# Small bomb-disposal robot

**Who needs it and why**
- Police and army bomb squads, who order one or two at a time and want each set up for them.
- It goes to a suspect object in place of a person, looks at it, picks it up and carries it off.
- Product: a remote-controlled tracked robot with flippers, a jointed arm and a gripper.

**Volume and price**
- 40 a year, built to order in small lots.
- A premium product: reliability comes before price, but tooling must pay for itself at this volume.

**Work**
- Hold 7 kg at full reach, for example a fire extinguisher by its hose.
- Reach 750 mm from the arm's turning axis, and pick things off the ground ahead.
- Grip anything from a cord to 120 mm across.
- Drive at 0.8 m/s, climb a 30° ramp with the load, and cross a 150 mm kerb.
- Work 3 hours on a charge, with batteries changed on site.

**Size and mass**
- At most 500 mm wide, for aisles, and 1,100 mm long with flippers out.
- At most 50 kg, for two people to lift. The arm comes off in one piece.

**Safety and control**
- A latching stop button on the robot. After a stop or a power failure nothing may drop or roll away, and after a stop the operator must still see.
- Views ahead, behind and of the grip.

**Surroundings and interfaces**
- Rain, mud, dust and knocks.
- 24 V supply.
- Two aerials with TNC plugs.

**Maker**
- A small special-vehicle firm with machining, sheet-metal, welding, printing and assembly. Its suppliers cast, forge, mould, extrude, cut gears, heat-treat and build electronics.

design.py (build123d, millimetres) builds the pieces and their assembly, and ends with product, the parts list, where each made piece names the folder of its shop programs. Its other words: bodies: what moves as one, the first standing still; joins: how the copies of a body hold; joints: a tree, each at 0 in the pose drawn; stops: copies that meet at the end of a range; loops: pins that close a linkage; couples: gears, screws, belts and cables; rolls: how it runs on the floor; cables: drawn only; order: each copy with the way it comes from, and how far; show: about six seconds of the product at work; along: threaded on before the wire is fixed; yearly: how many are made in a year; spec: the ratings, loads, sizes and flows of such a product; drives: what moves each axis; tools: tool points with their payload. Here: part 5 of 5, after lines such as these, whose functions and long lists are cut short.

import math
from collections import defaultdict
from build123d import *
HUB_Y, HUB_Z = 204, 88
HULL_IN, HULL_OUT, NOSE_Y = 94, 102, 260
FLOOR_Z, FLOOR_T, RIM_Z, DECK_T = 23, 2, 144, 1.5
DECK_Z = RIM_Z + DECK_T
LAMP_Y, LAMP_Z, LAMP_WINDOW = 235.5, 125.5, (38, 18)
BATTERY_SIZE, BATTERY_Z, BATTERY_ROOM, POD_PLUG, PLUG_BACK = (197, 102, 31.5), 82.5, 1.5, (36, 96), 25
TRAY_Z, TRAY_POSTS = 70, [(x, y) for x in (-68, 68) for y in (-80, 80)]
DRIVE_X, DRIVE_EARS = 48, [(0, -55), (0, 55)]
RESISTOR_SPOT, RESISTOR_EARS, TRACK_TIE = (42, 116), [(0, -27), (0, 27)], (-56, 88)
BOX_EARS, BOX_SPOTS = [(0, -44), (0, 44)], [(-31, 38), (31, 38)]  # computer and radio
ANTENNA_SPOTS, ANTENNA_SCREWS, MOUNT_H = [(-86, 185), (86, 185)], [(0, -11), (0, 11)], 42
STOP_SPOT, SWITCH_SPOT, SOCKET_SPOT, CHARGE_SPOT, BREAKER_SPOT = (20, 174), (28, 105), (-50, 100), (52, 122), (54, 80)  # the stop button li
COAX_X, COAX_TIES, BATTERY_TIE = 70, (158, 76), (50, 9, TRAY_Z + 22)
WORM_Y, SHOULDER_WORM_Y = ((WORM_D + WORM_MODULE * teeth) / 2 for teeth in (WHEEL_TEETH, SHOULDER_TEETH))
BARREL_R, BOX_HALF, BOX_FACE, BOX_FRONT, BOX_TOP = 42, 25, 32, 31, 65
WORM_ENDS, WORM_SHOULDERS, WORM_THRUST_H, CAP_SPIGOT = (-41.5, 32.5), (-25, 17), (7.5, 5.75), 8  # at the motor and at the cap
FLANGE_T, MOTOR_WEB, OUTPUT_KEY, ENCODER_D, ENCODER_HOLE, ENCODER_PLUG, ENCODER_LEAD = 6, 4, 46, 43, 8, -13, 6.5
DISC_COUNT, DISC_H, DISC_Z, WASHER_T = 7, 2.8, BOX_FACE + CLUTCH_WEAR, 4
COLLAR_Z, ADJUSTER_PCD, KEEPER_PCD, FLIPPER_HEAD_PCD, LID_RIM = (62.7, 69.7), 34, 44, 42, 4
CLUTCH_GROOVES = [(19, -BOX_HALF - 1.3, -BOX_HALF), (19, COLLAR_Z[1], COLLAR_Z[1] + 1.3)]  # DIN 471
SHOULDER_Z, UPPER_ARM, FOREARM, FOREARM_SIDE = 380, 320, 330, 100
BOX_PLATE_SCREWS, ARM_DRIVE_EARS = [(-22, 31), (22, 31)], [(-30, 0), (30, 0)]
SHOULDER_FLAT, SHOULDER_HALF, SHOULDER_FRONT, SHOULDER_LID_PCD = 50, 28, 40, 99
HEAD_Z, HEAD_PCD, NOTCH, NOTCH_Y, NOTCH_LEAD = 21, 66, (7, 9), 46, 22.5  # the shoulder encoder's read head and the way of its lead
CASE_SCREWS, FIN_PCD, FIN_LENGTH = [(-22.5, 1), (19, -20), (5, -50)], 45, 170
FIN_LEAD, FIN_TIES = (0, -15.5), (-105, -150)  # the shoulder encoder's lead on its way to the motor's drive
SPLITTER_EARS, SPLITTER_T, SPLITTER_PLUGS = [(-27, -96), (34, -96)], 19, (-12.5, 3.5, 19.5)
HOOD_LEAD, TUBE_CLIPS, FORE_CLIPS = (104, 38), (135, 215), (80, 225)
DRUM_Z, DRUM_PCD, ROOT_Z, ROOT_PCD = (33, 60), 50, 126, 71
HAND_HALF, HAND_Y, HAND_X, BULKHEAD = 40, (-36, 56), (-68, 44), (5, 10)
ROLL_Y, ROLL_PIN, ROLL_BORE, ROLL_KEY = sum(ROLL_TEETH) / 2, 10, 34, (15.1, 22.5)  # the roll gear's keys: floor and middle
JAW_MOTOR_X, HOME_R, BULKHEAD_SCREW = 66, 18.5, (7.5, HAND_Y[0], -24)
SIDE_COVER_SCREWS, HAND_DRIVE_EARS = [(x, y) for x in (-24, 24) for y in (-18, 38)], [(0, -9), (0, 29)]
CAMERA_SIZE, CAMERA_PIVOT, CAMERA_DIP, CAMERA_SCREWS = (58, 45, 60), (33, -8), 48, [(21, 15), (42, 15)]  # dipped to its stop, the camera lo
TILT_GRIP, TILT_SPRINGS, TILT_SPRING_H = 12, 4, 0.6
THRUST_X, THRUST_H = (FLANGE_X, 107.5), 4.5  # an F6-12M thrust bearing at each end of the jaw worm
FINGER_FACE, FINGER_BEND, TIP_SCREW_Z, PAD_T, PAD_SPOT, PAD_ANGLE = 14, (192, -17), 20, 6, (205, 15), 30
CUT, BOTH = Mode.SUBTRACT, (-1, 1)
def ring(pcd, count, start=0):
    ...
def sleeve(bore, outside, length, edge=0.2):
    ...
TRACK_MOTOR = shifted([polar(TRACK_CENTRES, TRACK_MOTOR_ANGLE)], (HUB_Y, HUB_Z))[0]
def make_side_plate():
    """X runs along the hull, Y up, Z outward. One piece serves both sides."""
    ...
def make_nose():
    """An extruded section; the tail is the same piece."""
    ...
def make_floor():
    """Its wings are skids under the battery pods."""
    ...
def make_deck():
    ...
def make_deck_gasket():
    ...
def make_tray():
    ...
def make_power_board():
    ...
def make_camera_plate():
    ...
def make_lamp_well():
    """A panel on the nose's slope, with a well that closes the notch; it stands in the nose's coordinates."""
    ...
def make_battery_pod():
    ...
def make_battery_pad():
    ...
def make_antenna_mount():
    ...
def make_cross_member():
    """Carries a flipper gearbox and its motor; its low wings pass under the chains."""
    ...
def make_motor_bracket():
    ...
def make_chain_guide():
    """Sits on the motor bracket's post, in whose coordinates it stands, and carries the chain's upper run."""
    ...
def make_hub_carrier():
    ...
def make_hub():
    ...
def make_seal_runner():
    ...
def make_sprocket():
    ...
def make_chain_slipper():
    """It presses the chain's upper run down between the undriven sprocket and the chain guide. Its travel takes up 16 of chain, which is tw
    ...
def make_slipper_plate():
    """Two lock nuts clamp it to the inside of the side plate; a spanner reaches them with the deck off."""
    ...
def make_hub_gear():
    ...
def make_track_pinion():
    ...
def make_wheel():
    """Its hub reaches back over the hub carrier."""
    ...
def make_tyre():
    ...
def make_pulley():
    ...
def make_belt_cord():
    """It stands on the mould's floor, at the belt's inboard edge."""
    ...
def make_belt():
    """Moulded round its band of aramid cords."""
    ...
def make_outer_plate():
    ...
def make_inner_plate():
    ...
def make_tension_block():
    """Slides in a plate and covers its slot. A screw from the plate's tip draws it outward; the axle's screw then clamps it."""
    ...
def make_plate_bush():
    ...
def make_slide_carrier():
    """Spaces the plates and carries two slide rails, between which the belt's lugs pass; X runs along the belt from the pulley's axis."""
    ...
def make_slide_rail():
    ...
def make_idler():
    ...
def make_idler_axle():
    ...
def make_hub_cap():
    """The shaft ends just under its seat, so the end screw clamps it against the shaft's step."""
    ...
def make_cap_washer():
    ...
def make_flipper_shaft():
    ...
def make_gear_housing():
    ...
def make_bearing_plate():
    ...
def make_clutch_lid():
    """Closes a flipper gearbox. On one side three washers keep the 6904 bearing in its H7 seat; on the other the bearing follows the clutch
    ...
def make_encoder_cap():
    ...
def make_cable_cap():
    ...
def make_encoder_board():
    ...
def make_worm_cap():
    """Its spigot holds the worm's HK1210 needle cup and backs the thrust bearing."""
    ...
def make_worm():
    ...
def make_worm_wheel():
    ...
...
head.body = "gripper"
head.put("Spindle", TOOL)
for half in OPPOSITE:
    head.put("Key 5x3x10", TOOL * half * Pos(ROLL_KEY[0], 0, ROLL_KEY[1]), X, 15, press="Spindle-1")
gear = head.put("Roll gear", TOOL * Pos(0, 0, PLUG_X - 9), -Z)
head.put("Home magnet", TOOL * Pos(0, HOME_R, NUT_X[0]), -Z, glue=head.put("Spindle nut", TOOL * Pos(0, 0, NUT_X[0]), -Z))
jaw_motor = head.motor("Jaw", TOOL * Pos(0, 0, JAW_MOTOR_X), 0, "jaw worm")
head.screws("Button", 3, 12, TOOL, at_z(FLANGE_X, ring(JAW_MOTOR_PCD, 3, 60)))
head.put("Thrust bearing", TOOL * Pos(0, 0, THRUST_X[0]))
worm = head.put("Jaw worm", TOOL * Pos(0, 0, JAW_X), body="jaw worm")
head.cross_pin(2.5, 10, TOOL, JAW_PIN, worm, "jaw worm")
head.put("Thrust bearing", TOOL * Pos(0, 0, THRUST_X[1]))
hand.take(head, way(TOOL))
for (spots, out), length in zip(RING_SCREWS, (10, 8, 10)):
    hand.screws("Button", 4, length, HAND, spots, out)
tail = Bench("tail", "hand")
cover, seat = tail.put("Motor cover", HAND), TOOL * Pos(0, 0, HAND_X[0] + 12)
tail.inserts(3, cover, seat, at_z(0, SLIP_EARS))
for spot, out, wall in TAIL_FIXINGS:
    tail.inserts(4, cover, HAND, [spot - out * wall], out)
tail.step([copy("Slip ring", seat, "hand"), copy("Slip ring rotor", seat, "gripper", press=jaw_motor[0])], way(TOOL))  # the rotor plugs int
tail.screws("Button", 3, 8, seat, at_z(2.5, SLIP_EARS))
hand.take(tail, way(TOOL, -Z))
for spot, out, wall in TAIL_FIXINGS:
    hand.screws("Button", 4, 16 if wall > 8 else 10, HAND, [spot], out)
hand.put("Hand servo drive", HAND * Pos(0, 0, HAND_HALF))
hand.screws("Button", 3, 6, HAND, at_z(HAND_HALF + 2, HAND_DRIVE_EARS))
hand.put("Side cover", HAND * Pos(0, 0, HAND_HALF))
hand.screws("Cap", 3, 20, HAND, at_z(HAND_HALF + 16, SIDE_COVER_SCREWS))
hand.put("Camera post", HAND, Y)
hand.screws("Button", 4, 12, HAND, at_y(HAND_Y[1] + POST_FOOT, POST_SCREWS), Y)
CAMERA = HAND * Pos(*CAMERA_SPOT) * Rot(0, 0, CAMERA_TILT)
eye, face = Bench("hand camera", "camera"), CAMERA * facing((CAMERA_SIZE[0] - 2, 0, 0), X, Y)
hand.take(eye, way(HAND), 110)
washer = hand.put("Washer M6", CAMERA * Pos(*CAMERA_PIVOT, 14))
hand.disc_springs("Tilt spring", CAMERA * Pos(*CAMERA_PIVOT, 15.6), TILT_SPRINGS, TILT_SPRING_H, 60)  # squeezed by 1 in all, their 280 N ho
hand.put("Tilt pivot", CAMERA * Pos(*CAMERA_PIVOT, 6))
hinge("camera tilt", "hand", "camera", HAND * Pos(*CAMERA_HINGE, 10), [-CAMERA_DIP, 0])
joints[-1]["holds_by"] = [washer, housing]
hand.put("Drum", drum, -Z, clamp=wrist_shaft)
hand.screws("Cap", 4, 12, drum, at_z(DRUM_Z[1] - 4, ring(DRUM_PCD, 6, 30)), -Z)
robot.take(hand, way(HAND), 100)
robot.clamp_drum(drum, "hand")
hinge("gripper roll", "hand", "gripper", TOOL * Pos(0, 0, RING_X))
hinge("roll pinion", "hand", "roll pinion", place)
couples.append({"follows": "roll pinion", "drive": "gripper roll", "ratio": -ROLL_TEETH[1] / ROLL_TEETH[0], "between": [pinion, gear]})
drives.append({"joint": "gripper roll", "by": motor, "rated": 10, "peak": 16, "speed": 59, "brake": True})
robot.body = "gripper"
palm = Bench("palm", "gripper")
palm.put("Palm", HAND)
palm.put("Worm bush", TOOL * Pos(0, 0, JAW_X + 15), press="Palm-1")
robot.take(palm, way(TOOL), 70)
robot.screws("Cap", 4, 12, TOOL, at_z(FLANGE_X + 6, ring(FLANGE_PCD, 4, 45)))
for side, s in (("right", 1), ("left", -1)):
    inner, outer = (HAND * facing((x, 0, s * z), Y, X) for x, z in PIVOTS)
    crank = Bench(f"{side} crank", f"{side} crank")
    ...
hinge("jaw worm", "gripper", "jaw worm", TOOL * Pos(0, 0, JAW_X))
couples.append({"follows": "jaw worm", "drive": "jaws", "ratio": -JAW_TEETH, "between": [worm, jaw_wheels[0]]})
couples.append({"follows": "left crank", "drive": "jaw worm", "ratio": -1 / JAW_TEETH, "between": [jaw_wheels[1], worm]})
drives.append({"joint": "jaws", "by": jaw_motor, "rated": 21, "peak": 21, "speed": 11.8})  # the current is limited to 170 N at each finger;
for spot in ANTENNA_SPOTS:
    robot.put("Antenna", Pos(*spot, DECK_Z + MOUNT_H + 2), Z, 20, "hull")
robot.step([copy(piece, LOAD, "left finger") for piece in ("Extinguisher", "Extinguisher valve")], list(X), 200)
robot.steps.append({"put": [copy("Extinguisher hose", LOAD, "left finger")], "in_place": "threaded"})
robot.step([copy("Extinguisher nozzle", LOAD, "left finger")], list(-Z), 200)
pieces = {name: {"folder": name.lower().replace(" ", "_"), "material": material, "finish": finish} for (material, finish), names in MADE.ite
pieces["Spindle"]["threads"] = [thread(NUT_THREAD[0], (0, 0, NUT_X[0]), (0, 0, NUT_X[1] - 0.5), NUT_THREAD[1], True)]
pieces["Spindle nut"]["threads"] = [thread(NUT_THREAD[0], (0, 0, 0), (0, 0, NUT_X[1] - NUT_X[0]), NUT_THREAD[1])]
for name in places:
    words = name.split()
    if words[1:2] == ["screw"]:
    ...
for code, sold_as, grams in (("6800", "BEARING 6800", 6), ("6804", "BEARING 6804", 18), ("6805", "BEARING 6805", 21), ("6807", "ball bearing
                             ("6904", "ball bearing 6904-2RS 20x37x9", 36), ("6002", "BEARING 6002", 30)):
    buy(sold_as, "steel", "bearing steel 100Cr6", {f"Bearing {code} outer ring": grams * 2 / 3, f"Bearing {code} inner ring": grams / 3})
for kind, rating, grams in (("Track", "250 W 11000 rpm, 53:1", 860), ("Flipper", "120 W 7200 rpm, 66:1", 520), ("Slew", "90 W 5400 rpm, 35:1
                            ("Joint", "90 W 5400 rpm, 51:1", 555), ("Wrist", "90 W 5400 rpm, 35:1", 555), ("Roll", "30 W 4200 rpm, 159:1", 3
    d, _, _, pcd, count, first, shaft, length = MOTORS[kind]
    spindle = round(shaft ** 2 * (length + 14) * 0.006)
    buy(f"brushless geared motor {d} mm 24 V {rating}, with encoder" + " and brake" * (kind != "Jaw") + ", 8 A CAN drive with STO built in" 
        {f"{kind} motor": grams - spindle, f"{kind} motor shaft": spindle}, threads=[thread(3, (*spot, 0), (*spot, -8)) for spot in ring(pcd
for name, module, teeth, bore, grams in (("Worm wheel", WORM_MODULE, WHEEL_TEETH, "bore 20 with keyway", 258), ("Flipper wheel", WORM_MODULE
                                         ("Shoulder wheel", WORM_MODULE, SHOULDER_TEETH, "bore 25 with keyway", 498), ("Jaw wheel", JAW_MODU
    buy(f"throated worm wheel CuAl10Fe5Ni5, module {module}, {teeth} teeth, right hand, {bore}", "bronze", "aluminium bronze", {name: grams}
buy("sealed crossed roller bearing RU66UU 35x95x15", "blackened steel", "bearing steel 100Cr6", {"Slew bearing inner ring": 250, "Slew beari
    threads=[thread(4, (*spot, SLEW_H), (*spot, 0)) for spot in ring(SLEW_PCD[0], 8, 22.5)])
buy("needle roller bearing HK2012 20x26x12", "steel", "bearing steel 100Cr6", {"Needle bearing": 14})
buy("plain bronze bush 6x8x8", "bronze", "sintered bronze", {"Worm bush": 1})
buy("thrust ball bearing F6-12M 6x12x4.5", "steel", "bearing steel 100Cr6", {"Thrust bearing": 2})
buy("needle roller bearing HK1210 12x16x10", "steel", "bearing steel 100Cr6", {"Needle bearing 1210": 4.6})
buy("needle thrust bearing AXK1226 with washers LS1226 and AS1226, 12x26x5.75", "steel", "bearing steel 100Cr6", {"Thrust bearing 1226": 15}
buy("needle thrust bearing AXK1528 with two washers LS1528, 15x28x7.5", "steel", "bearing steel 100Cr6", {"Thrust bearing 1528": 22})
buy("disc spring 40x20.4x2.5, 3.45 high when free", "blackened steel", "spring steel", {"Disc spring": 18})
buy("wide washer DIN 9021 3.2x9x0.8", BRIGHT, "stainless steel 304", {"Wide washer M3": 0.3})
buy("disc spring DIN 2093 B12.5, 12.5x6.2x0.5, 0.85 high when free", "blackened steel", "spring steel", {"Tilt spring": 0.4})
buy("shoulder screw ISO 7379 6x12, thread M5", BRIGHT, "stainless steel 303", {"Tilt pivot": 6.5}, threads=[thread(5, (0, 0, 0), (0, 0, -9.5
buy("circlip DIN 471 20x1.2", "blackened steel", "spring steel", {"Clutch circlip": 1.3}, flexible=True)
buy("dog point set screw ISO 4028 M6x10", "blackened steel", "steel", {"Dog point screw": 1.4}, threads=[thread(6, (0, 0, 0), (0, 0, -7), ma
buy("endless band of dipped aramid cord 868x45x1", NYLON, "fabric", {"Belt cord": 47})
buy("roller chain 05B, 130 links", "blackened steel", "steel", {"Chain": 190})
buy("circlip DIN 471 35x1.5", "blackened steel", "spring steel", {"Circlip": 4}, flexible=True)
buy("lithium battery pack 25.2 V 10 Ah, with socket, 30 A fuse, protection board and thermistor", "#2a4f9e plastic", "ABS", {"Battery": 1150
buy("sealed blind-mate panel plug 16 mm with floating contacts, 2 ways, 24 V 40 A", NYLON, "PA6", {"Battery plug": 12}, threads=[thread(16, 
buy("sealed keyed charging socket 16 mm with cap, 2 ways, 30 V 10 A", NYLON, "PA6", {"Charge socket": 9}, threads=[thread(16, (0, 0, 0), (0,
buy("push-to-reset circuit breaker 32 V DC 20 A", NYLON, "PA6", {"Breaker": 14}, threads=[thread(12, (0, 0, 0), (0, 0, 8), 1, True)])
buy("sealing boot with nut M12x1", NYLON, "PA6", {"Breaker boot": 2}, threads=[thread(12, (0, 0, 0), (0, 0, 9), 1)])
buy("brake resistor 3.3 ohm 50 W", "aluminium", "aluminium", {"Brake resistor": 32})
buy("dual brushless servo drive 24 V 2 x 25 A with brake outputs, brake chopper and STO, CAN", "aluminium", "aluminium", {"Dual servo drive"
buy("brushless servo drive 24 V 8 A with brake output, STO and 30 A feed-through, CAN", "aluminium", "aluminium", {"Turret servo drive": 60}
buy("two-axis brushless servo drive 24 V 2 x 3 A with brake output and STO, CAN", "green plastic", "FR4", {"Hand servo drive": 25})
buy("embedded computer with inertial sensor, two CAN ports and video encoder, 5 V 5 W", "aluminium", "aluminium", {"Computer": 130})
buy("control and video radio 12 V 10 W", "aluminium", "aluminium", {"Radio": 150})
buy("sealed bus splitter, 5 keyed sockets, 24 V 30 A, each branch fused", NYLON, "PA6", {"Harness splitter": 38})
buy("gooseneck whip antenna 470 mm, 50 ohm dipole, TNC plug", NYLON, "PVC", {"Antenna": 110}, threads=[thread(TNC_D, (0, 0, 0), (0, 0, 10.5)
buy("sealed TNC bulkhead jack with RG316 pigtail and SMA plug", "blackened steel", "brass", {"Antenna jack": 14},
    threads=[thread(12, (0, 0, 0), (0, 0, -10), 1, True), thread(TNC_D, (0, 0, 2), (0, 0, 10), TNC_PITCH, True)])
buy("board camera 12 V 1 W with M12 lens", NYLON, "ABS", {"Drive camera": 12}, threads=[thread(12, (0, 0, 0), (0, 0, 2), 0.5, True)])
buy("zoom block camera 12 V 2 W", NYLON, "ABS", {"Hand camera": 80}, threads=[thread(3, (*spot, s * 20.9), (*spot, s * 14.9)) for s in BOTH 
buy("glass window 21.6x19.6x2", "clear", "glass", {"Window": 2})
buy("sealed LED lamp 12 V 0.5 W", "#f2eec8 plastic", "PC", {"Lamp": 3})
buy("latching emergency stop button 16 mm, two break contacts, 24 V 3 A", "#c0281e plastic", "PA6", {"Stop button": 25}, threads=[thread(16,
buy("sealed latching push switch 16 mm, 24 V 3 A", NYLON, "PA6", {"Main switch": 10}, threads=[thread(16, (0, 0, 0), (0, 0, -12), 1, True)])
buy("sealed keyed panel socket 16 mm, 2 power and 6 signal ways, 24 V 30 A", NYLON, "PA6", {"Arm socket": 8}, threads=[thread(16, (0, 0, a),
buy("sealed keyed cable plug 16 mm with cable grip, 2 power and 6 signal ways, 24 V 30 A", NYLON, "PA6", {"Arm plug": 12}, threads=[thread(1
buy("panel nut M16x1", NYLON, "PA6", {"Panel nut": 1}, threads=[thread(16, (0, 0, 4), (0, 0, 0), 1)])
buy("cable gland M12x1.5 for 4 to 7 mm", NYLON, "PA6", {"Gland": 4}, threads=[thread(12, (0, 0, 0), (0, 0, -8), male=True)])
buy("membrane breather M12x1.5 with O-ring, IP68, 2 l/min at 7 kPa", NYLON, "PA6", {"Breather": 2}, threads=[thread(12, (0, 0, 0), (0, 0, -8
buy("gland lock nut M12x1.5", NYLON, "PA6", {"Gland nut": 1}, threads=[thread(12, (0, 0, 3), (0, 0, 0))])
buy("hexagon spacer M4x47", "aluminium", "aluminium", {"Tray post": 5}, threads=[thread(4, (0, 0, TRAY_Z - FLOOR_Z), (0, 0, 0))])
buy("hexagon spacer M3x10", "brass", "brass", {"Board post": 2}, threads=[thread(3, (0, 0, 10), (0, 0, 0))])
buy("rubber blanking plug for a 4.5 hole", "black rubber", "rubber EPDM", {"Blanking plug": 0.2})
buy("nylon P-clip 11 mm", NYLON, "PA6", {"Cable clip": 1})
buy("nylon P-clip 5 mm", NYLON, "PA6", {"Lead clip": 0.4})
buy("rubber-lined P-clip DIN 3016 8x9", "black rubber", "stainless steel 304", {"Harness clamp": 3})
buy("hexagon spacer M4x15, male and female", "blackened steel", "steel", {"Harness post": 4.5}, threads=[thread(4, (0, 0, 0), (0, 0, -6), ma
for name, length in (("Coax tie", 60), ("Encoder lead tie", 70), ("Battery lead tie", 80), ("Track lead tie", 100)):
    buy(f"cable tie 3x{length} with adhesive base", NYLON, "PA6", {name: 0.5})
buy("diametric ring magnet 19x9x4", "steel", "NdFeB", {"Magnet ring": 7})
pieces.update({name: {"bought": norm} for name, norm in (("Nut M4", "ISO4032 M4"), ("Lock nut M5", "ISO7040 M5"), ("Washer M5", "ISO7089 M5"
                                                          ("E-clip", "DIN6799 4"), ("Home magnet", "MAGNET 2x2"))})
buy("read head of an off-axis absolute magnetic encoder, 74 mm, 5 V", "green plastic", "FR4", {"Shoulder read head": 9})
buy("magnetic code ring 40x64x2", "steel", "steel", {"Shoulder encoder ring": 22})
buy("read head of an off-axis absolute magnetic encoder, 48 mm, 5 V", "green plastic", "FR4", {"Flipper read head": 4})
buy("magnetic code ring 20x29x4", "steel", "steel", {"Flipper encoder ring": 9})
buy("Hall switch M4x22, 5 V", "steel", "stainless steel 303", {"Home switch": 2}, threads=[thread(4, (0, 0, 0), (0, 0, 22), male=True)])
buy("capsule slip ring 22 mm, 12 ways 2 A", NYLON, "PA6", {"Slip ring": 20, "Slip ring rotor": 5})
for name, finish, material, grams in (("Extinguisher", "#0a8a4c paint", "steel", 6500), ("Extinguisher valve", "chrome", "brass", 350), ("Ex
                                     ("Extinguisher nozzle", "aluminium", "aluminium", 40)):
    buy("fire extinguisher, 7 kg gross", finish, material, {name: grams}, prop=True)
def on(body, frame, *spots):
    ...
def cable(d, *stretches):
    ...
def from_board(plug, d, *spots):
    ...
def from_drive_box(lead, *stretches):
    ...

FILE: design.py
# Rails
#   24 V battery: two 25.2 V 10 Ah packs, each behind its own fuse and an ideal diode, so neither can charge the other; 30 A main fuse on the power board; 5.5 A on average.
#                 The charge socket (29.4 V, 4 A) feeds each pack through a 5 A fuse and a diode.
#   24 V motors:  from the board's relay, 30 A at 30 V DC, which closes once a second relay has precharged the drives; the controller keeps their sum under 30 A.
#                 The stop button's first contact feeds both coils; the computer's watchdog can drop the relay too, and it reads the rail back. Without this rail the brakes close.
#                 Its second contact cuts the STO line of every drive. Braking energy goes into the brake resistor.
#   24 V arm:     from that rail through the 20 A breaker on the deck and the 30 A arm plug. All arm motors at their rating take 18.5 A; the controller keeps them under 20 A.
#   12 V, 2 A:    converter on the board, behind a 3 A fuse and the main switch: radio 0.85 A, two cameras 0.17 A, two lamps 0.1 A, relay coils 0.1 A, the dual drives' logic 0.1 A.
#                 It stays on after a stop, and never leaves the hull.
#   12 V arm, 1 A: a short-proof converter of its own behind a 1 A fuse: hand camera 0.17 A, the arm drives' logic 0.2 A. The arm's STO line leaves through a 50 mA resettable fuse
#                 and a diode, and the arm has its own CAN port, so a short in any of its leads leaves radio, relay and tracks at work.
#   5 V, 2 A:     converter on the board, behind the 3 A fuse and the switch: computer 1 A. Each drive makes its own 5 V for its encoders.
# Leads
#   batteries, dual drives and breaker: flat twin 2 x 4 mm2, 6 thick. All leads in the hull stay inboard of the chains.
#   arm bus: 24 V and ground, and six cores of 0.14 mm2 for 12 V, STO, CAN and the video pair. To the splitter 2 x 2.5 mm2, 8 across;
#            from its four branches, fused at 7.5 A, 2 x 0.75 mm2, 5 across (shoulder: 2 x 1 mm2, 6 across).
#   motor leads: three phases, and seven cores of 0.14 mm2 for encoder and brake. Tracks 3 x 2.5 mm2, 9 across; flippers and turret 3 x 0.75 mm2, 7 across.
# Motors
#   left track (21 A peak) and rear flippers (7 A):    rear dual drive, 2 x 25 A, which has its own lead from the board
#   right track (21 A peak) and front flippers (7 A):  front dual drive, likewise
#   turret (7 A):                                      8 A drive in the box beside the turret, by a lead into the motor can
#   shoulder, elbow and wrist (7 A each):              8 A drive in each motor's tail, on its branch of the arm bus
#   gripper roll (2.5 A) and jaws (1.5 A, no brake):   hand drive, 2 x 3 A, on the fourth branch; the jaws through the slip ring
# Sensors and signals
#   absolute encoders: each flipper shaft's to its dual drive, the turret's to its drive, the shoulder's to the second socket of the shoulder motor,
#                      the elbow's to the second socket of the wrist motor, the wrist's to the hand drive.
#   roll: home switch, to the hand drive. Jaws: homed by closing. Hand camera: hand drive, and on by the video pair.
#   drive cameras and lamps: computer. Antennas: radio, by coax. Stop button and main switch: the board, which passes CAN and STO to all drives.
LEFT_PLUG, RIGHT_PLUG = ((s * (HULL_OUT - PLUG_BACK), s * POD_PLUG[0], POD_PLUG[1]) for s in SIDES.values())
cables = [
    from_board("left battery", 6, (55, -64, 114), (54, -48, 128), (50, -27, 122), (50, -10, 103), (*BATTERY_TIE[:2], BATTERY_TIE[2] + 5.5), (53, 24, 99), (63, 34, 98), LEFT_PLUG),
    from_board("right battery", 6, (-51, -74, 115), (-50, -62, 130), (-58, -48, 122), (-65, -39, 103), RIGHT_PLUG),
    from_board("computer", 5, (-6, -8, 112), (-22, 18, 110), (-27, 32, 91)),
    from_board("radio", 3, (35, -8, 110), (38, 20, 106), (38, 32, 89)),
    from_board("stop", 4, (20, -6, 112), (13, 40, 128), (12, 100, 131), (16, 140, 131), (STOP_SPOT[0], STOP_SPOT[1] - 7.5, DECK_Z - 16)),
    from_board("switch", 3, (10, -70, 116), (8, -10, 122), (20, 60, 116), (25, 88, 113), (28, 101, 116), (*SWITCH_SPOT, DECK_Z - 20)),
    from_board("charger", 5, (-20, -72, 116), (-8, -30, 126), (20, 40, 137), (39, 90, 136), (CHARGE_SPOT[0] - 6, CHARGE_SPOT[1] - 5, 136)),
    from_board("arm", 6, (42, -32, 115), (41, -5, 122), (47, 38, 110), (52, 60, 102), (54, 72, 106), (BREAKER_SPOT[0], BREAKER_SPOT[1] - 5, RIM_Z - 28)),
    cable(6, on("hull", WORLD, (BREAKER_SPOT[0], BREAKER_SPOT[1] + 5, RIM_Z - 28), (48, 87, 102), (30, 92, 97), (-20, 97, 105), (-42, 100, 117), (SOCKET_SPOT[0] + 2, SOCKET_SPOT[1], DECK_Z - 12))),
    from_board("arm bus", 4, (-44, -6, 112), (-52, 50, 112), (-54, 88, 116), (SOCKET_SPOT[0] - 4, SOCKET_SPOT[1], DECK_Z - 12)),
    from_drive_box("supply", on("hull", WORLD, (-48, -17, 185), (-39, 2, 185), (-36, 25, 188), (-33, 60, 202), (-38, 84, 236), (-36, 122, 248), (-52, 150, 243), (-76, 130, 238), (-74, 98, 231),
                                (-56, 92, 208), (*SOCKET_SPOT, DECK_Z + 42), (*SOCKET_SPOT, DECK_Z + 34))),
    cable(3, on("hull", WORLD, (-20, 38, 91), (-13, 38, 106), (13, 38, 105), (20, 38, 89))),  # Ethernet
    from_board("drive bus", 4, (-53, -19, 107), (-61, -3, 105), (-66, 2, 88), (-66, 2, 70), (-61, 3, 56), (-53, 3, 44)),
    cable(4, on("hull", WORLD, (-42, -4, 44), (-34, -3, 58), (34, 3, 58), (42, 4, 44))),
    cable(5, on("hull", WORLD, (DRIVE_X - 8, 46, 38), (40, 70, 41), (41, 96, 52), (42, 111, 49), (*RESISTOR_SPOT, 35))),  # brake resistor
]
for end, e in ENDS.items():
    half = Rot(0, 0, 90 - 90 * e)
    cables += [
        from_board(f"{end} drive", 6, (-57 * e, -35, 112), (-62 * e, -21, 116), (-66 * e, -10, 100), (-66 * e, -8, TRAY_Z), (-62 * e, -7, 57), (-53 * e, -6, 44)),
        cable(9, on("hull", half, (-62, TRACK_MOTOR[0] - 5, TRACK_MOTOR[1] - 19), (-59, 128, 58), (-56, 111, 36), (*TRACK_TIE, FLOOR_Z + 7), (-56, 66, 34), (-8 - DRIVE_X, 46, 36))),  # track motor
        cable(7, on("hull", half, (0, 46, HUB_Z - WORM_Y), (-2, 34, 46), (-9, 23, 42), (-20, 17, 39), (17 - DRIVE_X, 16, 38))),  # flipper motor
        cable(3, on("hull", half, (BOX_FACE + 2.5, HUB_Y, HUB_Z - 20), (42, 197, 66), (44, 175, 63), (44, 150, 63), (30, 100, 60), (25, 48, 61), (0, 30, 61), (-32, 22, 60), (-44, 11, 53), (-45, 8, 44))),  # flipper encoder
        cable(3, on("hull", half, (-13, 252, HUB_Z), (-30, 251, HUB_Z), (-42, 241, 97), (-42, 222, 122), (-38, 195, 135), (-30, 135, 132)), on("hull", WORLD, (-33, 38 + 20 * e, 116), (-35, 38 + 5 * e, 91))),  # camera
        cable(2.5, on("hull", half, (0, LAMP_Y + 2, LAMP_Z + 2), (0, 228, LAMP_Z + 2), (0, 206, 134), (-6, 135, 133)), on("hull", WORLD, (-27, 38 + 20 * e, 120), (-31, 38 + 5 * e, 91))),  # lamp
    ]
for s, (x, y) in zip(BOTH, ANTENNA_SPOTS):
    cables.append(cable(3, on("hull", WORLD, (x, y, DECK_Z + MOUNT_H - 10), (x, y, DECK_Z + 2), (s * 80, y - 4, 139), (s * 72, y - 14, 139), *[(s * COAX_X, tie, RIM_Z - 4) for tie in COAX_TIES],
                              (s * 66, 58, 135), (31 + x / 8, 48, 112), (31 + x / 16, 44, 89))))
ENCODER_Z, SPLITTER_Y, SPLITTER_Z = BOX_FACE + 1.6, SPLITTER_EARS[0][1], 3 - SHOULDER_HALF - SPLITTER_T
MOTOR_TAIL = BARREL_R + MOTOR_WEB + MOTORS["Joint"][1] - 4  # from a gearbox's output to the floor of its motor's sockets


def from_splitter(branch, *stretches):
    x = SPLITTER_PLUGS[branch]
    return cable(5, on("turret", SHOULDER, (x, SPLITTER_Y, SPLITTER_Z), (x - 2, -89, -62), (x - 8, -50, -70)), *stretches)


cables += [
    from_drive_box("motor", on("hull", WORLD, (-53, -29, 181), (-47, -12, 174), (-40, 10, 171), (-30, 60, 168), (-30, 120, 166)), on("hull", CAN, (-22, 20, 156), (-4, 5, 143), (0, 0, 126), (0, 0, 110))),  # turret motor
    from_drive_box("encoder", on("hull", WORLD, (-55, -42, 180), (-51, -28, 167), (-36, 2, 162)), on("hull", TURRET_BOX, (-44, -2, -38.5), (-33, 0, -38.5), (-21, 0, -38.5), (-8, 9, -39), (0, -ENCODER_PLUG, -ENCODER_Z))),  # turret encoder
    # The turret's harness is clamped at both ends of one open bow, 430 long. Over the whole swing it bends no tighter than R 30 and springs back by itself;
    # only near the left stop does it lean on the base, with about 4 N.
    from_drive_box("harness", on("hull", WORLD, (-50, -69, 185), (-35, -79, 185), (-19, -97, 185), (-11, -118, 185)), on("hull", LOWER_CLAMP, (-9.5, 5, 5.5), (-9.5, -5, 5.5)),
                   on("hull", BASE, (-24, -129, 185), (-37, -163, 186), (-50, -195, 196), (-61, -221, 218), (-67, -233, 251), (-65, -226, 286), (-55, -205, 313), (-41, -175, 327)),
                   on("turret", BASE, (-6, -112, 328), (13, -82, 324)), on("turret", UPPER_CLAMP, (-9.5, 5, 5.5), (-9.5, -5, 5.5)),
                   on("turret", SHOULDER, (35, -57, -46), (21, -59, -45), (9, -66, -41), (2, -76, -38.5), (0, -85, -38), (0, -88, -38))),
    cable(6, on("turret", SHOULDER, (-19.5, SPLITTER_Y, -39), (-50, -98, -38), (-100, -100, -8), (-150, -92, 12), (-166, -87, 36)), on("turret", FINS, (0, 0, -FIN_LENGTH - 14), (0, 0, -FIN_LENGTH), (0, 0, 4 - MOTORS["Shoulder"][1]))),  # shoulder motor
    cable(3, on("turret", SHOULDER, (0, -37, -HEAD_Z), (0, -44, -NOTCH_LEAD), (0, -55, -NOTCH_LEAD), (-5, -65, -24), (-17, -71, -30), (-30, -77, -31), (-38, -82, -20), (-38, -84, 5), (-45, -84, 21)),
          on("turret", FINS, (29, 0, -98), *[(29, 0, z) for z in FIN_TIES], (29, -1, -170), (24, -9, -186), (12, -16, -191), (2, -16, -184), (*FIN_LEAD, -175), (*FIN_LEAD, -166), (0, -13, -150), (0, -10, -138),
             (0, -10, 4 - MOTORS["Shoulder"][1]))),  # shoulder encoder
    from_splitter(0, on("upper arm", UPPER, (5, 22, -70), (60, 40, -60), (100, 39, -34), (*HOOD_LEAD, -19), (*HOOD_LEAD, -10), (109, 29, 0), (114, 15, 0), (126, 2, 0), (UPPER_ARM - MOTOR_TAIL, 0, 0))),  # elbow motor
    from_splitter(1, on("upper arm", UPPER, (5, 12, -71), (62, 12, -62), (112, 12.6, -31), *[(x, 12.6, -29) for x in TUBE_CLIPS], (245, 10, -33), (267, 2, -60), (269, -4, -100), (275, -10, -142), (299, -26, -164)),
                  on("forearm", ROOT, (0, 0, 146), (0, 0, ROOT_Z), (0, 0, 102), (14, 0, 90), (36, 0, 98), (70, 0, FOREARM_SIDE), (FOREARM - MOTOR_TAIL, 0, FOREARM_SIDE))),  # wrist motor
    cable(2, on("upper arm", ELBOW, (0, ENCODER_PLUG, ENCODER_Z), (0, -6, 40), (0, 0, 34), (0, 0, 20)),
          on("forearm", ROOT, (0, 0, 50), (0, 0, 64), (14, -6, 84), (36, -6, 98), (70, -8, FOREARM_SIDE), (FOREARM - MOTOR_TAIL, -10, FOREARM_SIDE))),  # elbow encoder
    from_splitter(2, on("upper arm", UPPER, (8, 2, -69), (62, 5, -62), (112, 7.4, -31), *[(x, 7.4, -29) for x in TUBE_CLIPS], (243, 4.5, -33), (263, -3, -60), (265, -9, -100), (270, -14, -146), (296, -28, -172)),
                  on("forearm", ROOT, (3, -6, 172), (-4, -38, 146), (-10, -45.5, 104), (-10, -45.5, 83), (-10, -45.5, 70), (8, -46, 56), (34, -37, 70), (52, -30, 99),
                     *[(FORE_CLIPS[0] + x, -26, 107) for x in (-8, 0, 8)], (125, -36, 119), (165, -38, 122), *[(FORE_CLIPS[1] + x, -26, 107) for x in (-8, 0, 8)], (262, -21, 121), (288, 4, 152)),
                  on("forearm", WRIST, (-14, 3, -64), (0, 0, -50), (0, 0, -44), (0, -1.2, -35)),
                  on("hand", HAND, (1.2, 0, -50), (1, 0, -34), (-4, -9, -21), (-11, -21, -2), (-17, -13, 18), (-18, 5, 29), (-17.5, 7, 42), (-11, 7, 47))),  # hand drive
    cable(2, on("forearm", WRIST, (0, -ENCODER_PLUG, -ENCODER_Z), (0, 8, -40), (0, 3, -36), (0, 2.6, -32), (0, 2.6, -20)),
          on("hand", HAND, (-2.6, 0, -50), (-2.6, 0, -33), (-9, -8, -20), (-16, -18, -2), (-21, -11, 19), (-22, 6, 32), (-20, 9, 44), (-11, 10, 49))),  # wrist encoder
    cable(4, on("hand", HAND, (-11, 13, 47), (-17, 13, 42), (-22, 14, 30), (-42, 15, 23), (-62, 15, 23), (-110, 12, 20), (-136, 20, 8), (-132, 32, 1), (-120, ROLL_Y, 0))),  # roll motor
    cable(3, on("hand", HAND, (-11, 10, 44), (-15, 10, 39), (-22, 9, 26), (-42, 9, 22), (-62, 9, 22), (-86, 8, 21), (-98, 3, 9), (-90, 0, 0), (-78, 0, 0))),  # slip ring
    cable(1.5, on("gripper", HAND, (-46, 4, 0), (-40, 8, 0), (-32, 9, 0))),  # jaw motor
    cable(2, on("hand", HAND, (BULKHEAD[1] - 22, 0, HOME_R), (-20, 1, 20), (-21, 6, 29), (-15, 8, 41), (-11, 4, 45))),  # home switch
    cable(3, on("camera", CAMERA, (3, 12, 0), (-10, 12, 0)),
          on("hand", HAND, (-58, 100, 4), (-70, 86, 10), (-60, 74, 17), (-47, 69, 20), (-45, 60, 20), (-45, 48, 20), (-30, 28, 22), (-16, 14, 29), (-14.5, 13, 43), (-11, 17, 48))),  # hand camera, slack for its tilt
]

if __name__ == "__main__":
    def copies(name, shape):
        return [place * shape for place in places[name]]

    assembly = Compound(children=[
        *copies("Floor", make_floor()),  # Floor
        *copies("Chain slipper", make_chain_slipper()),  # Chain slipper
        *copies("Slipper plate", make_slipper_plate()),  # Slipper plate
        *copies("Gear housing", make_gear_housing()),  # Gear housing
        *copies("Flipper shaft", make_flipper_shaft()),  # Flipper shaft
        *copies("Clutch cone", make_clutch_cone()),  # Clutch cone
        *copies("Clutch flange", make_clutch_flange()),  # Clutch flange
        *copies("Clutch lid", make_clutch_lid()),  # Clutch lid
        *copies("Clutch sleeve", make_clutch_sleeve()),  # Clutch sleeve
        *copies("Pressure ring", make_pressure_ring()),  # Pressure ring
        *copies("Clutch collar", make_clutch_collar()),  # Clutch collar
        *copies("Wheel spacer", make_wheel_spacer()),  # Wheel spacer
        *copies("Bearing plate", make_bearing_plate()),  # Bearing plate
        *copies("Cross member", make_cross_member()),  # Cross member
        *copies("Worm", make_worm()),  # Worm
        *copies("Worm cap", make_worm_cap()),  # Worm cap
        *copies("Nose", make_nose()),  # Nose
        *copies("Lamp well", make_lamp_well()),  # Lamp well
        *copies("Camera plate", make_camera_plate()),  # Camera plate
        *copies("Side plate", make_side_plate()),  # Side plate
        *copies("Hub carrier", make_hub_carrier()),  # Hub carrier
        *copies("Hub", make_hub()),  # Hub
        *copies("Sprocket", make_sprocket()),  # Sprocket
        *copies("Hub gear", make_hub_gear()),  # Hub gear
        *copies("Seal runner", make_seal_runner()),  # Seal runner
        *copies("Motor bracket", make_motor_bracket()),  # Motor bracket
        *copies("Chain guide", make_chain_guide()),  # Chain guide
        *copies("Track pinion", make_track_pinion()),  # Track pinion
        *copies("Tray", make_tray()),  # Tray
        *copies("Power board", make_power_board()),  # Power board
        *copies("Battery pod", make_battery_pod()),  # Battery pod
        *copies("Battery pad", make_battery_pad()),  # Battery pad
        *copies("Deck gasket", make_deck_gasket()),  # Deck gasket
        *copies("Deck", make_deck()),  # Deck
        *copies("Antenna mount", make_antenna_mount()),  # Antenna mount
        *copies("Wheel", make_wheel()),  # Wheel
        *copies("Tyre", make_tyre()),  # Tyre
        *copies("Inner plate", make_inner_plate()),  # Inner plate
        *copies("Tension block", make_tension_block()),  # Tension block
        *copies("Plate bush", make_plate_bush()),  # Plate bush
        *copies("Slide carrier", make_slide_carrier()),  # Slide carrier
        *copies("Slide rail", make_slide_rail()),  # Slide rail
        *copies("Idler", make_idler()),  # Idler
        *copies("Idler axle", make_idler_axle()),  # Idler axle
        *copies("Pulley", make_pulley()),  # Pulley
        *copies("Belt", make_belt()),  # Belt
        *copies("Outer plate", make_outer_plate()),  # Outer plate
        *copies("Hub cap", make_hub_cap()),  # Hub cap
        *copies("Cap washer", make_cap_washer()),  # Cap washer
        *copies("Joint shaft", make_joint_shaft()),  # Joint shaft
        *copies("Encoder board", make_encoder_board()),  # Encoder board
        *copies("Encoder cap", make_encoder_cap()),  # Encoder cap
        *copies("Tube socket", make_tube_socket()),  # Tube socket
        *copies("Motor can", make_motor_can()),  # Motor can
        *copies("Base frame", make_base_frame()),  # Base frame
        *copies("Turret stop", make_turret_stop()),  # Turret stop
        *copies("Apron", make_apron()),  # Apron
        *copies("Leg", make_leg()),  # Leg
        *copies("Rail", make_rail()),  # Rail
        *copies("Box plate", make_box_plate()),  # Box plate
        *copies("Cable seal", make_cable_seal()),  # Cable seal
        *copies("Drive box", make_drive_box()),  # Drive box
        *copies("Turntable", make_turntable()),  # Turntable
        *copies("Shoulder housing", make_shoulder_housing()),  # Shoulder housing
        *copies("Shoulder shaft", make_shoulder_shaft()),  # Shoulder shaft
        *copies("Shoulder spacer", make_shoulder_spacer()),  # Shoulder spacer
        *copies("Shoulder lid", make_shoulder_lid()),  # Shoulder lid
        *copies("Cheek sleeve", make_cheek_sleeve()),  # Cheek sleeve
        *copies("Lead seal", make_lead_seal()),  # Lead seal
        *copies("Stub shaft", make_stub_shaft()),  # Stub shaft
        *copies("Port cover", make_port_cover()),  # Port cover
        *copies("Gear case", make_gear_case()),  # Gear case
        *copies("Idler pin", make_idler_pin()),  # Idler pin
        *copies("Case gear", make_case_gear()),  # Case gear
        *copies("Idler gear", make_idler_gear()),  # Idler gear
        *copies("Case lid", make_case_lid()),  # Case lid
        *copies("Crank cap", make_crank_cap()),  # Crank cap
        *copies("Finned cover", make_finned_cover()),  # Finned cover
        *copies("Vent cover", make_vent_cover()),  # Vent cover
        *copies("Fin end plate", make_fin_end_plate()),  # Fin end plate
        *copies("Cheek", make_cheek()),  # Cheek
        *copies("Cheek cover", make_cheek_cover()),  # Cheek cover
        *copies("Bridge", make_bridge()),  # Bridge
        *copies("Upper tube", make_upper_tube()),  # Upper tube
        *copies("Cable hood", make_cable_hood()),  # Cable hood
        *copies("Cable cap", make_cable_cap()),  # Cable cap
        *copies("Forearm tube", make_forearm_tube()),  # Forearm tube
        *copies("Forearm root", make_forearm_root()),  # Forearm root
        *copies("Drum", make_drum()),  # Drum
        *copies("Root cover", make_root_cover()),  # Root cover
        *copies("Wrist housing", make_wrist_housing()),  # Wrist housing
        *copies("Roll pinion", make_roll_pinion()),  # Roll pinion
        *copies("Roll housing", make_roll_housing()),  # Roll housing
        *copies("Spindle", make_spindle()),  # Spindle
        *copies("Spindle spacer", make_spindle_spacer()),  # Spindle spacer
        *copies("Spindle nut", make_spindle_nut()),  # Spindle nut
        *copies("Roll gear", make_roll_gear()),  # Roll gear
        *copies("Jaw worm", make_jaw_worm()),  # Jaw worm
        *copies("Motor cover", make_motor_cover()),  # Motor cover
        *copies("Side cover", make_side_cover()),  # Side cover
        *copies("Camera post", make_camera_post()),  # Camera post
        *copies("Camera housing", make_camera_housing()),  # Camera housing
        *copies("Camera bezel", make_camera_bezel()),  # Camera bezel
        *copies("Palm", make_palm()),  # Palm
        *copies("Inner link", make_inner_link()),  # Inner link
        *copies("Outer link", make_outer_link()),  # Outer link
        *copies("Right finger", make_right_finger()),  # Right finger
        *copies("Jaw pad", make_jaw_pad()),  # Jaw pad
        *copies("Palm pin", make_palm_pin()),  # Palm pin
        *copies("Finger pin", make_finger_pin()),  # Finger pin
        *copies("Left finger", make_left_finger()),  # Left finger
        *copies("Antenna", make_antenna()),  # Antenna
        *copies("Antenna jack", make_antenna_jack()),  # Antenna jack
        *copies("Arm plug", make_arm_plug()),  # Arm plug
        *copies("Arm socket", make_arm_socket()),  # Arm socket
        *copies("Battery", make_battery()),  # Battery
        *copies("Battery lead tie", make_cable_tie(6)),  # Battery lead tie
        *copies("Battery plug", make_battery_plug()),  # Battery plug
        *copies("Bearing 6002 inner ring", make_inner_ring("6002")),  # Bearing 6002 inner ring
        *copies("Bearing 6002 outer ring", make_outer_ring("6002")),  # Bearing 6002 outer ring
        *copies("Bearing 6800 inner ring", make_inner_ring("6800")),  # Bearing 6800 inner ring
        *copies("Bearing 6800 outer ring", make_outer_ring("6800")),  # Bearing 6800 outer ring
        *copies("Bearing 6804 inner ring", make_inner_ring("6804")),  # Bearing 6804 inner ring
        *copies("Bearing 6804 outer ring", make_outer_ring("6804")),  # Bearing 6804 outer ring
        *copies("Bearing 6805 inner ring", make_inner_ring("6805")),  # Bearing 6805 inner ring
        *copies("Bearing 6805 outer ring", make_outer_ring("6805")),  # Bearing 6805 outer ring
        *copies("Bearing 6807 inner ring", make_inner_ring("6807")),  # Bearing 6807 inner ring
        *copies("Bearing 6807 outer ring", make_outer_ring("6807")),  # Bearing 6807 outer ring
        *copies("Bearing 6904 inner ring", make_inner_ring("6904")),  # Bearing 6904 inner ring
        *copies("Bearing 6904 outer ring", make_outer_ring("6904")),  # Bearing 6904 outer ring
        *copies("Belt cord", make_belt_cord()),  # Belt cord
        *copies("Blanking plug", make_grommet(0, 4.5, 8)),  # Blanking plug
        *copies("Board post", make_hexagon(5.5, 10, 3)),  # Board post
        *copies("Brake resistor", eared_case(28, 44, 15, RESISTOR_EARS, 4)),  # Brake resistor
        *copies("Breaker", make_breaker()),  # Breaker
        *copies("Breaker boot", make_breaker_boot()),  # Breaker boot
        *copies("Breather", make_breather()),  # Breather
        *copies("Button screw M3x10", make_screw("Button", 3, 10)),  # Button screw M3x10
        *copies("Button screw M3x12", make_screw("Button", 3, 12)),  # Button screw M3x12
        *copies("Button screw M3x4", make_screw("Button", 3, 4)),  # Button screw M3x4
        *copies("Button screw M3x5", make_screw("Button", 3, 5)),  # Button screw M3x5
        *copies("Button screw M3x6", make_screw("Button", 3, 6)),  # Button screw M3x6
        *copies("Button screw M3x8", make_screw("Button", 3, 8)),  # Button screw M3x8
        *copies("Button screw M4x10", make_screw("Button", 4, 10)),  # Button screw M4x10
        *copies("Button screw M4x12", make_screw("Button", 4, 12)),  # Button screw M4x12
        *copies("Button screw M4x16", make_screw("Button", 4, 16)),  # Button screw M4x16
        *copies("Button screw M4x30", make_screw("Button", 4, 30)),  # Button screw M4x30
        *copies("Button screw M4x6", make_screw("Button", 4, 6)),  # Button screw M4x6
        *copies("Button screw M4x8", make_screw("Button", 4, 8)),  # Button screw M4x8
        *copies("Button screw M5x16", make_screw("Button", 5, 16)),  # Button screw M5x16
        *copies("Button screw M6x12", make_screw("Button", 6, 12)),  # Button screw M6x12
        *copies("Cable clip", make_cable_clip(11, 1, 6, 3)),  # Cable clip
        *copies("Harness clamp", make_cable_clip(8, 1.5, 9, 4)),  # Harness clamp
        *copies("Harness post", make_harness_post()),  # Harness post
        *copies("Lead clip", make_cable_clip(5, 1, 6, 3)),  # Lead clip
        *copies("Cap screw M2.5x5", make_screw("Cap", 2.5, 5)),  # Cap screw M2.5x5
        *copies("Cap screw M3x10", make_screw("Cap", 3, 10)),  # Cap screw M3x10
        *copies("Cap screw M3x12", make_screw("Cap", 3, 12)),  # Cap screw M3x12
        *copies("Cap screw M3x20", make_screw("Cap", 3, 20)),  # Cap screw M3x20
        *copies("Cap screw M3x30", make_screw("Cap", 3, 30)),  # Cap screw M3x30
        *copies("Cap screw M3x6", make_screw("Cap", 3, 6)),  # Cap screw M3x6
        *copies("Cap screw M4x12", make_screw("Cap", 4, 12)),  # Cap screw M4x12
        *copies("Cap screw M4x16", make_screw("Cap", 4, 16)),  # Cap screw M4x16
        *copies("Cap screw M4x20", make_screw("Cap", 4, 20)),  # Cap screw M4x20
        *copies("Cap screw M4x50", make_screw("Cap", 4, 50)),  # Cap screw M4x50
        *copies("Cap screw M4x8", make_screw("Cap", 4, 8)),  # Cap screw M4x8
        *copies("Cap screw M5x12", make_screw("Cap", 5, 12)),  # Cap screw M5x12
        *copies("Cap screw M5x20", make_screw("Cap", 5, 20)),  # Cap screw M5x20
        *copies("Chain", make_chain()),  # Chain
        *copies("Charge socket", make_charge_socket()),  # Charge socket
        *copies("Circlip", make_clip(33, 41, 1.5, 4)),  # Circlip
        *copies("Clutch circlip", make_clip(CLUTCH_GROOVES[0][0], 23.4, 1.2, 3)),  # Clutch circlip
        *copies("Coax tie", make_cable_tie(3)),  # Coax tie
        *copies("Encoder lead tie", make_cable_tie(3)),  # Encoder lead tie
        *copies("Computer", eared_case(58, 76, 22, BOX_EARS, 4)),  # Computer
        *copies("Countersunk screw M3x10", make_screw("Countersunk", 3, 10)),  # Countersunk screw M3x10
        *copies("Countersunk screw M3x12", make_screw("Countersunk", 3, 12)),  # Countersunk screw M3x12
        *copies("Countersunk screw M3x16", make_screw("Countersunk", 3, 16)),  # Countersunk screw M3x16
        *copies("Countersunk screw M4x10", make_screw("Countersunk", 4, 10)),  # Countersunk screw M4x10
        *copies("Countersunk screw M4x12", make_screw("Countersunk", 4, 12)),  # Countersunk screw M4x12
        *copies("Countersunk screw M4x16", make_screw("Countersunk", 4, 16)),  # Countersunk screw M4x16
        *copies("Countersunk screw M5x14", make_screw("Countersunk", 5, 14)),  # Countersunk screw M5x14
        *copies("Countersunk screw M5x20", make_screw("Countersunk", 5, 20)),  # Countersunk screw M5x20
        *copies("Disc spring", make_disc_spring(40, 20.4, 2.5, DISC_H)),  # Disc spring
        *copies("Dog point screw", make_dog_screw()),  # Dog point screw
        *copies("Dowel 2.5x10", make_dowel(2.5, 10)),  # Dowel 2.5x10
        *copies("Dowel 3x14", make_dowel(3, 14)),  # Dowel 3x14
        *copies("Dowel 3x18", make_dowel(3, 18)),  # Dowel 3x18
        *copies("Dowel 4x10", make_dowel(4, 10)),  # Dowel 4x10
        *copies("Dowel 4x18", make_dowel(4, 18)),  # Dowel 4x18
        *copies("Dowel 5x14", make_dowel(5, 14)),  # Dowel 5x14
        *copies("Drive camera", make_drive_camera()),  # Drive camera
        *copies("Dual servo drive", make_dual_drive()),  # Dual servo drive
        *copies("E-clip", make_clip(4, 9, 0.7, 3.4)),  # E-clip
        *copies("Extinguisher", make_extinguisher()),  # Extinguisher
        *copies("Extinguisher hose", make_extinguisher_hose()),  # Extinguisher hose
        *copies("Extinguisher nozzle", make_extinguisher_nozzle()),  # Extinguisher nozzle
        *copies("Extinguisher valve", make_extinguisher_valve()),  # Extinguisher valve
        *copies("Flipper encoder ring", sleeve(20.04, 29, 4)),  # Flipper encoder ring
        *copies("Flipper motor", make_motor("Flipper")),  # Flipper motor
        *copies("Flipper motor shaft", make_motor_shaft("Flipper")),  # Flipper motor shaft
        *copies("Flipper read head", make_read_head(22, 48, ring(FLIPPER_HEAD_PCD, 2), 2.5)),  # Flipper read head
        *copies("Flipper wheel", make_flipper_wheel()),  # Flipper wheel
        *copies("Gland", make_gland()),  # Gland
        *copies("Gland nut", make_hexagon(15, 3, 12)),  # Gland nut
        *copies("Grommet 12.8x14x4", make_grommet(12.8, 14, 4)),  # Grommet 12.8x14x4
        *copies("Grommet 3.1x4.5x8", make_grommet(3.1, 4.5, 8)),  # Grommet 3.1x4.5x8
        *copies("Grommet 3.2x5.5x3", make_grommet(3.2, 5.5, 3)),  # Grommet 3.2x5.5x3
        *copies("Grommet 3.2x5.5x5", make_grommet(3.2, 5.5, 5)),  # Grommet 3.2x5.5x5
        *copies("Grommet 3.2x8x2", make_grommet(3.2, 8, 2)),  # Grommet 3.2x8x2
        *copies("Grommet 5.2x8x2", make_grommet(5.2, 8, 2)),  # Grommet 5.2x8x2
        *copies("Grommet 5.2x8x3.5", make_grommet(5.2, 8, 3.5)),  # Grommet 5.2x8x3.5
        *copies("Grommet 7.2x12x2", make_grommet(7.2, 12, 2)),  # Grommet 7.2x12x2
        *copies("Grommet 7.6x9x5", make_grommet(7.6, 9, 5)),  # Grommet 7.6x9x5
        *copies("Hand camera", make_hand_camera()),  # Hand camera
        *copies("Hand servo drive", eared_case(22, 30, 10, HAND_DRIVE_EARS, 3)),  # Hand servo drive
        *copies("Harness splitter", make_splitter()),  # Harness splitter
        *copies("Hexagon screw M3x20", make_hexagon_screw(3, 20)),  # Hexagon screw M3x20
        *copies("Hexagon screw M5x14", make_hexagon_screw(5, 14)),  # Hexagon screw M5x14
        *copies("Home magnet", make_dowel(2, 2)),  # Home magnet
        *copies("Home switch", make_dowel(4, 22)),  # Home switch
        *copies("Insert M3x6", make_insert(3)),  # Insert M3x6
        *copies("Insert M4x8", make_insert(4)),  # Insert M4x8
        *copies("Jaw motor", make_motor("Jaw")),  # Jaw motor
        *copies("Jaw motor shaft", make_motor_shaft("Jaw")),  # Jaw motor shaft
        *copies("Jaw wheel", make_jaw_wheel()),  # Jaw wheel
        *copies("Joint motor", make_motor("Joint")),  # Joint motor
        *copies("Joint motor shaft", make_motor_shaft("Joint")),  # Joint motor shaft
        *copies("Key 3x3x10", make_key(3, 3, 10)),  # Key 3x3x10
        *copies("Key 5x3x10", make_key(5, 3, 10)),  # Key 5x3x10
        *copies("Key 6x6x20", make_key(6, 6, 20)),  # Key 6x6x20
        *copies("Key 6x6x25", make_key(6, 6, 25)),  # Key 6x6x25
        *copies("Key 6x6x28", make_key(6, 6, 28)),  # Key 6x6x28
        *copies("Key 6x6x32", make_key(6, 6, 32)),  # Key 6x6x32
        *copies("Key 8x5x25", make_key(8, 5, 25)),  # Key 8x5x25
        *copies("Key 8x7x20", make_key(8, 7, 20)),  # Key 8x7x20
        *copies("Key 8x7x32", make_key(8, 7, 32)),  # Key 8x7x32
        *copies("Lamp", make_lamp()),  # Lamp
        *copies("Lock nut M5", make_lock_nut()),  # Lock nut M5
        *copies("Magnet ring", sleeve(9, 19, 4)),  # Magnet ring
        *copies("Main switch", make_main_switch()),  # Main switch
        *copies("Needle bearing", sleeve(20.04, 26, 12, 0.5)),  # Needle bearing
        *copies("Needle bearing 1210", sleeve(12.04, 16, 10, 0.5)),  # Needle bearing 1210
        *copies("Nut M4", make_hexagon(7, 3.2, 4)),  # Nut M4
        *copies("Panel nut", make_hexagon(19, 4, 16)),  # Panel nut
        *copies("Radio", eared_case(58, 76, 20, BOX_EARS, 4)),  # Radio
        *copies("Roll motor", make_motor("Roll")),  # Roll motor
        *copies("Roll motor shaft", make_motor_shaft("Roll")),  # Roll motor shaft
        *copies("Seal 20x26x4", sleeve(20, 26, 4)),  # Seal 20x26x4
        *copies("Seal 20x28x4", sleeve(20, 28, 4)),  # Seal 20x28x4
        *copies("Seal 20x32x5", sleeve(20, 32, 5)),  # Seal 20x32x5
        *copies("Seal 25x32x4", sleeve(25, 32, 4)),  # Seal 25x32x4
        *copies("Seal 28x35x4", sleeve(28, 35, 4)),  # Seal 28x35x4
        *copies("Seal 40x47x4", sleeve(40, 47, 4)),  # Seal 40x47x4
        *copies("Set screw M2.5x3", make_screw("Set", 2.5, 3)),  # Set screw M2.5x3
        *copies("Set screw M3x4", make_screw("Set", 3, 4)),  # Set screw M3x4
        *copies("Set screw M4x4", make_screw("Set", 4, 4)),  # Set screw M4x4
        *copies("Shim 10x14x1", sleeve(10, 14, 1, 0.05)),  # Shim 10x14x1
        *copies("Shim 15x21x0.5", sleeve(15.1, 21, 0.5, 0.05)),  # Shim 15x21x0.5
        *copies("Shim 16x25x0.25", sleeve(16, 25, 0.25, 0.05)),  # Shim 16x25x0.25
        *copies("Shoulder encoder ring", sleeve(40.04, 64, 2)),  # Shoulder encoder ring
        *copies("Shoulder motor", make_motor("Shoulder")),  # Shoulder motor
        *copies("Shoulder motor shaft", make_motor_shaft("Shoulder")),  # Shoulder motor shaft
        *copies("Shoulder read head", make_read_head(50, 74, HEAD_SCREWS, 4.5)),  # Shoulder read head
        *copies("Shoulder wheel", make_shoulder_wheel()),  # Shoulder wheel
        *copies("Slew bearing inner ring", make_slew_inner_ring()),  # Slew bearing inner ring
        *copies("Slew bearing outer ring", make_slew_outer_ring()),  # Slew bearing outer ring
        *copies("Slew motor", make_motor("Slew")),  # Slew motor
        *copies("Slew motor shaft", make_motor_shaft("Slew")),  # Slew motor shaft
        *copies("Slip ring", make_slip_ring()),  # Slip ring
        *copies("Slip ring rotor", make_slip_ring_rotor()),  # Slip ring rotor
        *copies("Stop button", make_stop_button()),  # Stop button
        *copies("Thrust bearing", sleeve(6, 12, THRUST_H)),  # Thrust bearing
        *copies("Thrust bearing 1226", sleeve(12.05, 25.9, WORM_THRUST_H[1])),  # Thrust bearing 1226
        *copies("Thrust bearing 1528", sleeve(15.05, 27.9, WORM_THRUST_H[0])),  # Thrust bearing 1528
        *copies("Tilt pivot", make_shoulder_screw()),  # Tilt pivot
        *copies("Tilt spring", make_disc_spring(12.5, 6.2, 0.5, TILT_SPRING_H)),  # Tilt spring
        *copies("Track lead tie", make_cable_tie(9)),  # Track lead tie
        *copies("Track motor", make_motor("Track")),  # Track motor
        *copies("Track motor shaft", make_motor_shaft("Track")),  # Track motor shaft
        *copies("Tray post", make_hexagon(8, TRAY_Z - FLOOR_Z, 4)),  # Tray post
        *copies("Turret servo drive", eared_case(50, 38, 30, ARM_DRIVE_EARS, 4)),  # Turret servo drive
        *copies("Washer M5", sleeve(5.3, 10, 1, 0.05)),  # Washer M5

        *copies("Washer M6", sleeve(6.4, 12, 1.6, 0.05)),  # Washer M6
        *copies("Wide washer M3", sleeve(3.2, 9, 0.8, 0.05)),  # Wide washer M3
        *copies("Window", make_block(21.6, 19.6, 2, 2.5)),  # Window
        *copies("Worm bush", sleeve(6, 8, 8)),  # Worm bush
        *copies("Worm wheel", make_worm_wheel()),  # Worm wheel
        *copies("Wrist motor", make_motor("Wrist")),  # Wrist motor
        *copies("Wrist motor shaft", make_motor_shaft("Wrist")),  # Wrist motor shaft
    ])

product = {
    "name": "Tracked EOD robot with arm",
    "yearly": 40,
    "pieces": pieces,
    "bodies": dict(bodies),
    "joins": joins,
    "joints": joints,
    "stops": [{"joint": "turret", "at": angle, "between": ["Turntable-1", "Turret stop-1"]} for angle in TURRET_RANGE]
             + [{"joint": "camera tilt", "at": angle, "between": ["Camera housing-1", "Camera post-1"]} for angle in (-CAMERA_DIP, 0)],
    "loops": loops,
    "couples": couples,
    "drives": drives,
    "rolls": {"along": [0, -1, 0], "wheels": ROLLING},  # the belts run with the wheels, and the tracks steer by skidding
    "tools": [{"on": "Palm-1", "at": point(HAND, *PAD_SPOT, 0), "payload_kg": 7}],  # at full reach fore and aft; out to the side the controller limits the reach
    "cables": cables,
    "order": robot.steps,
    "spec": {"grams": 41000, "volts": 24, "watts": 130, "run_hours": 3, "loads": [{"on": "Palm-1", "newtons": 69}]},
    "show": [{"move": {"roll": 600, "rear flippers": -20}, "seconds": 1},
             {"move": {"turret": 12, "shoulder": -18, "elbow": -12, "wrist": 30}, "seconds": 1.3},
             {"move": {"jaws": 50, "elbow": -10, "wrist": 28}, "seconds": 1.4},
             {"move": {"jaws": 0, "elbow": -12, "wrist": 30}, "seconds": 1.4},
             {"move": {"turret": -30, "shoulder": 3, "elbow": 15, "wrist": -15, "gripper roll": 25, "rear flippers": 0}, "seconds": 1.4}],
}
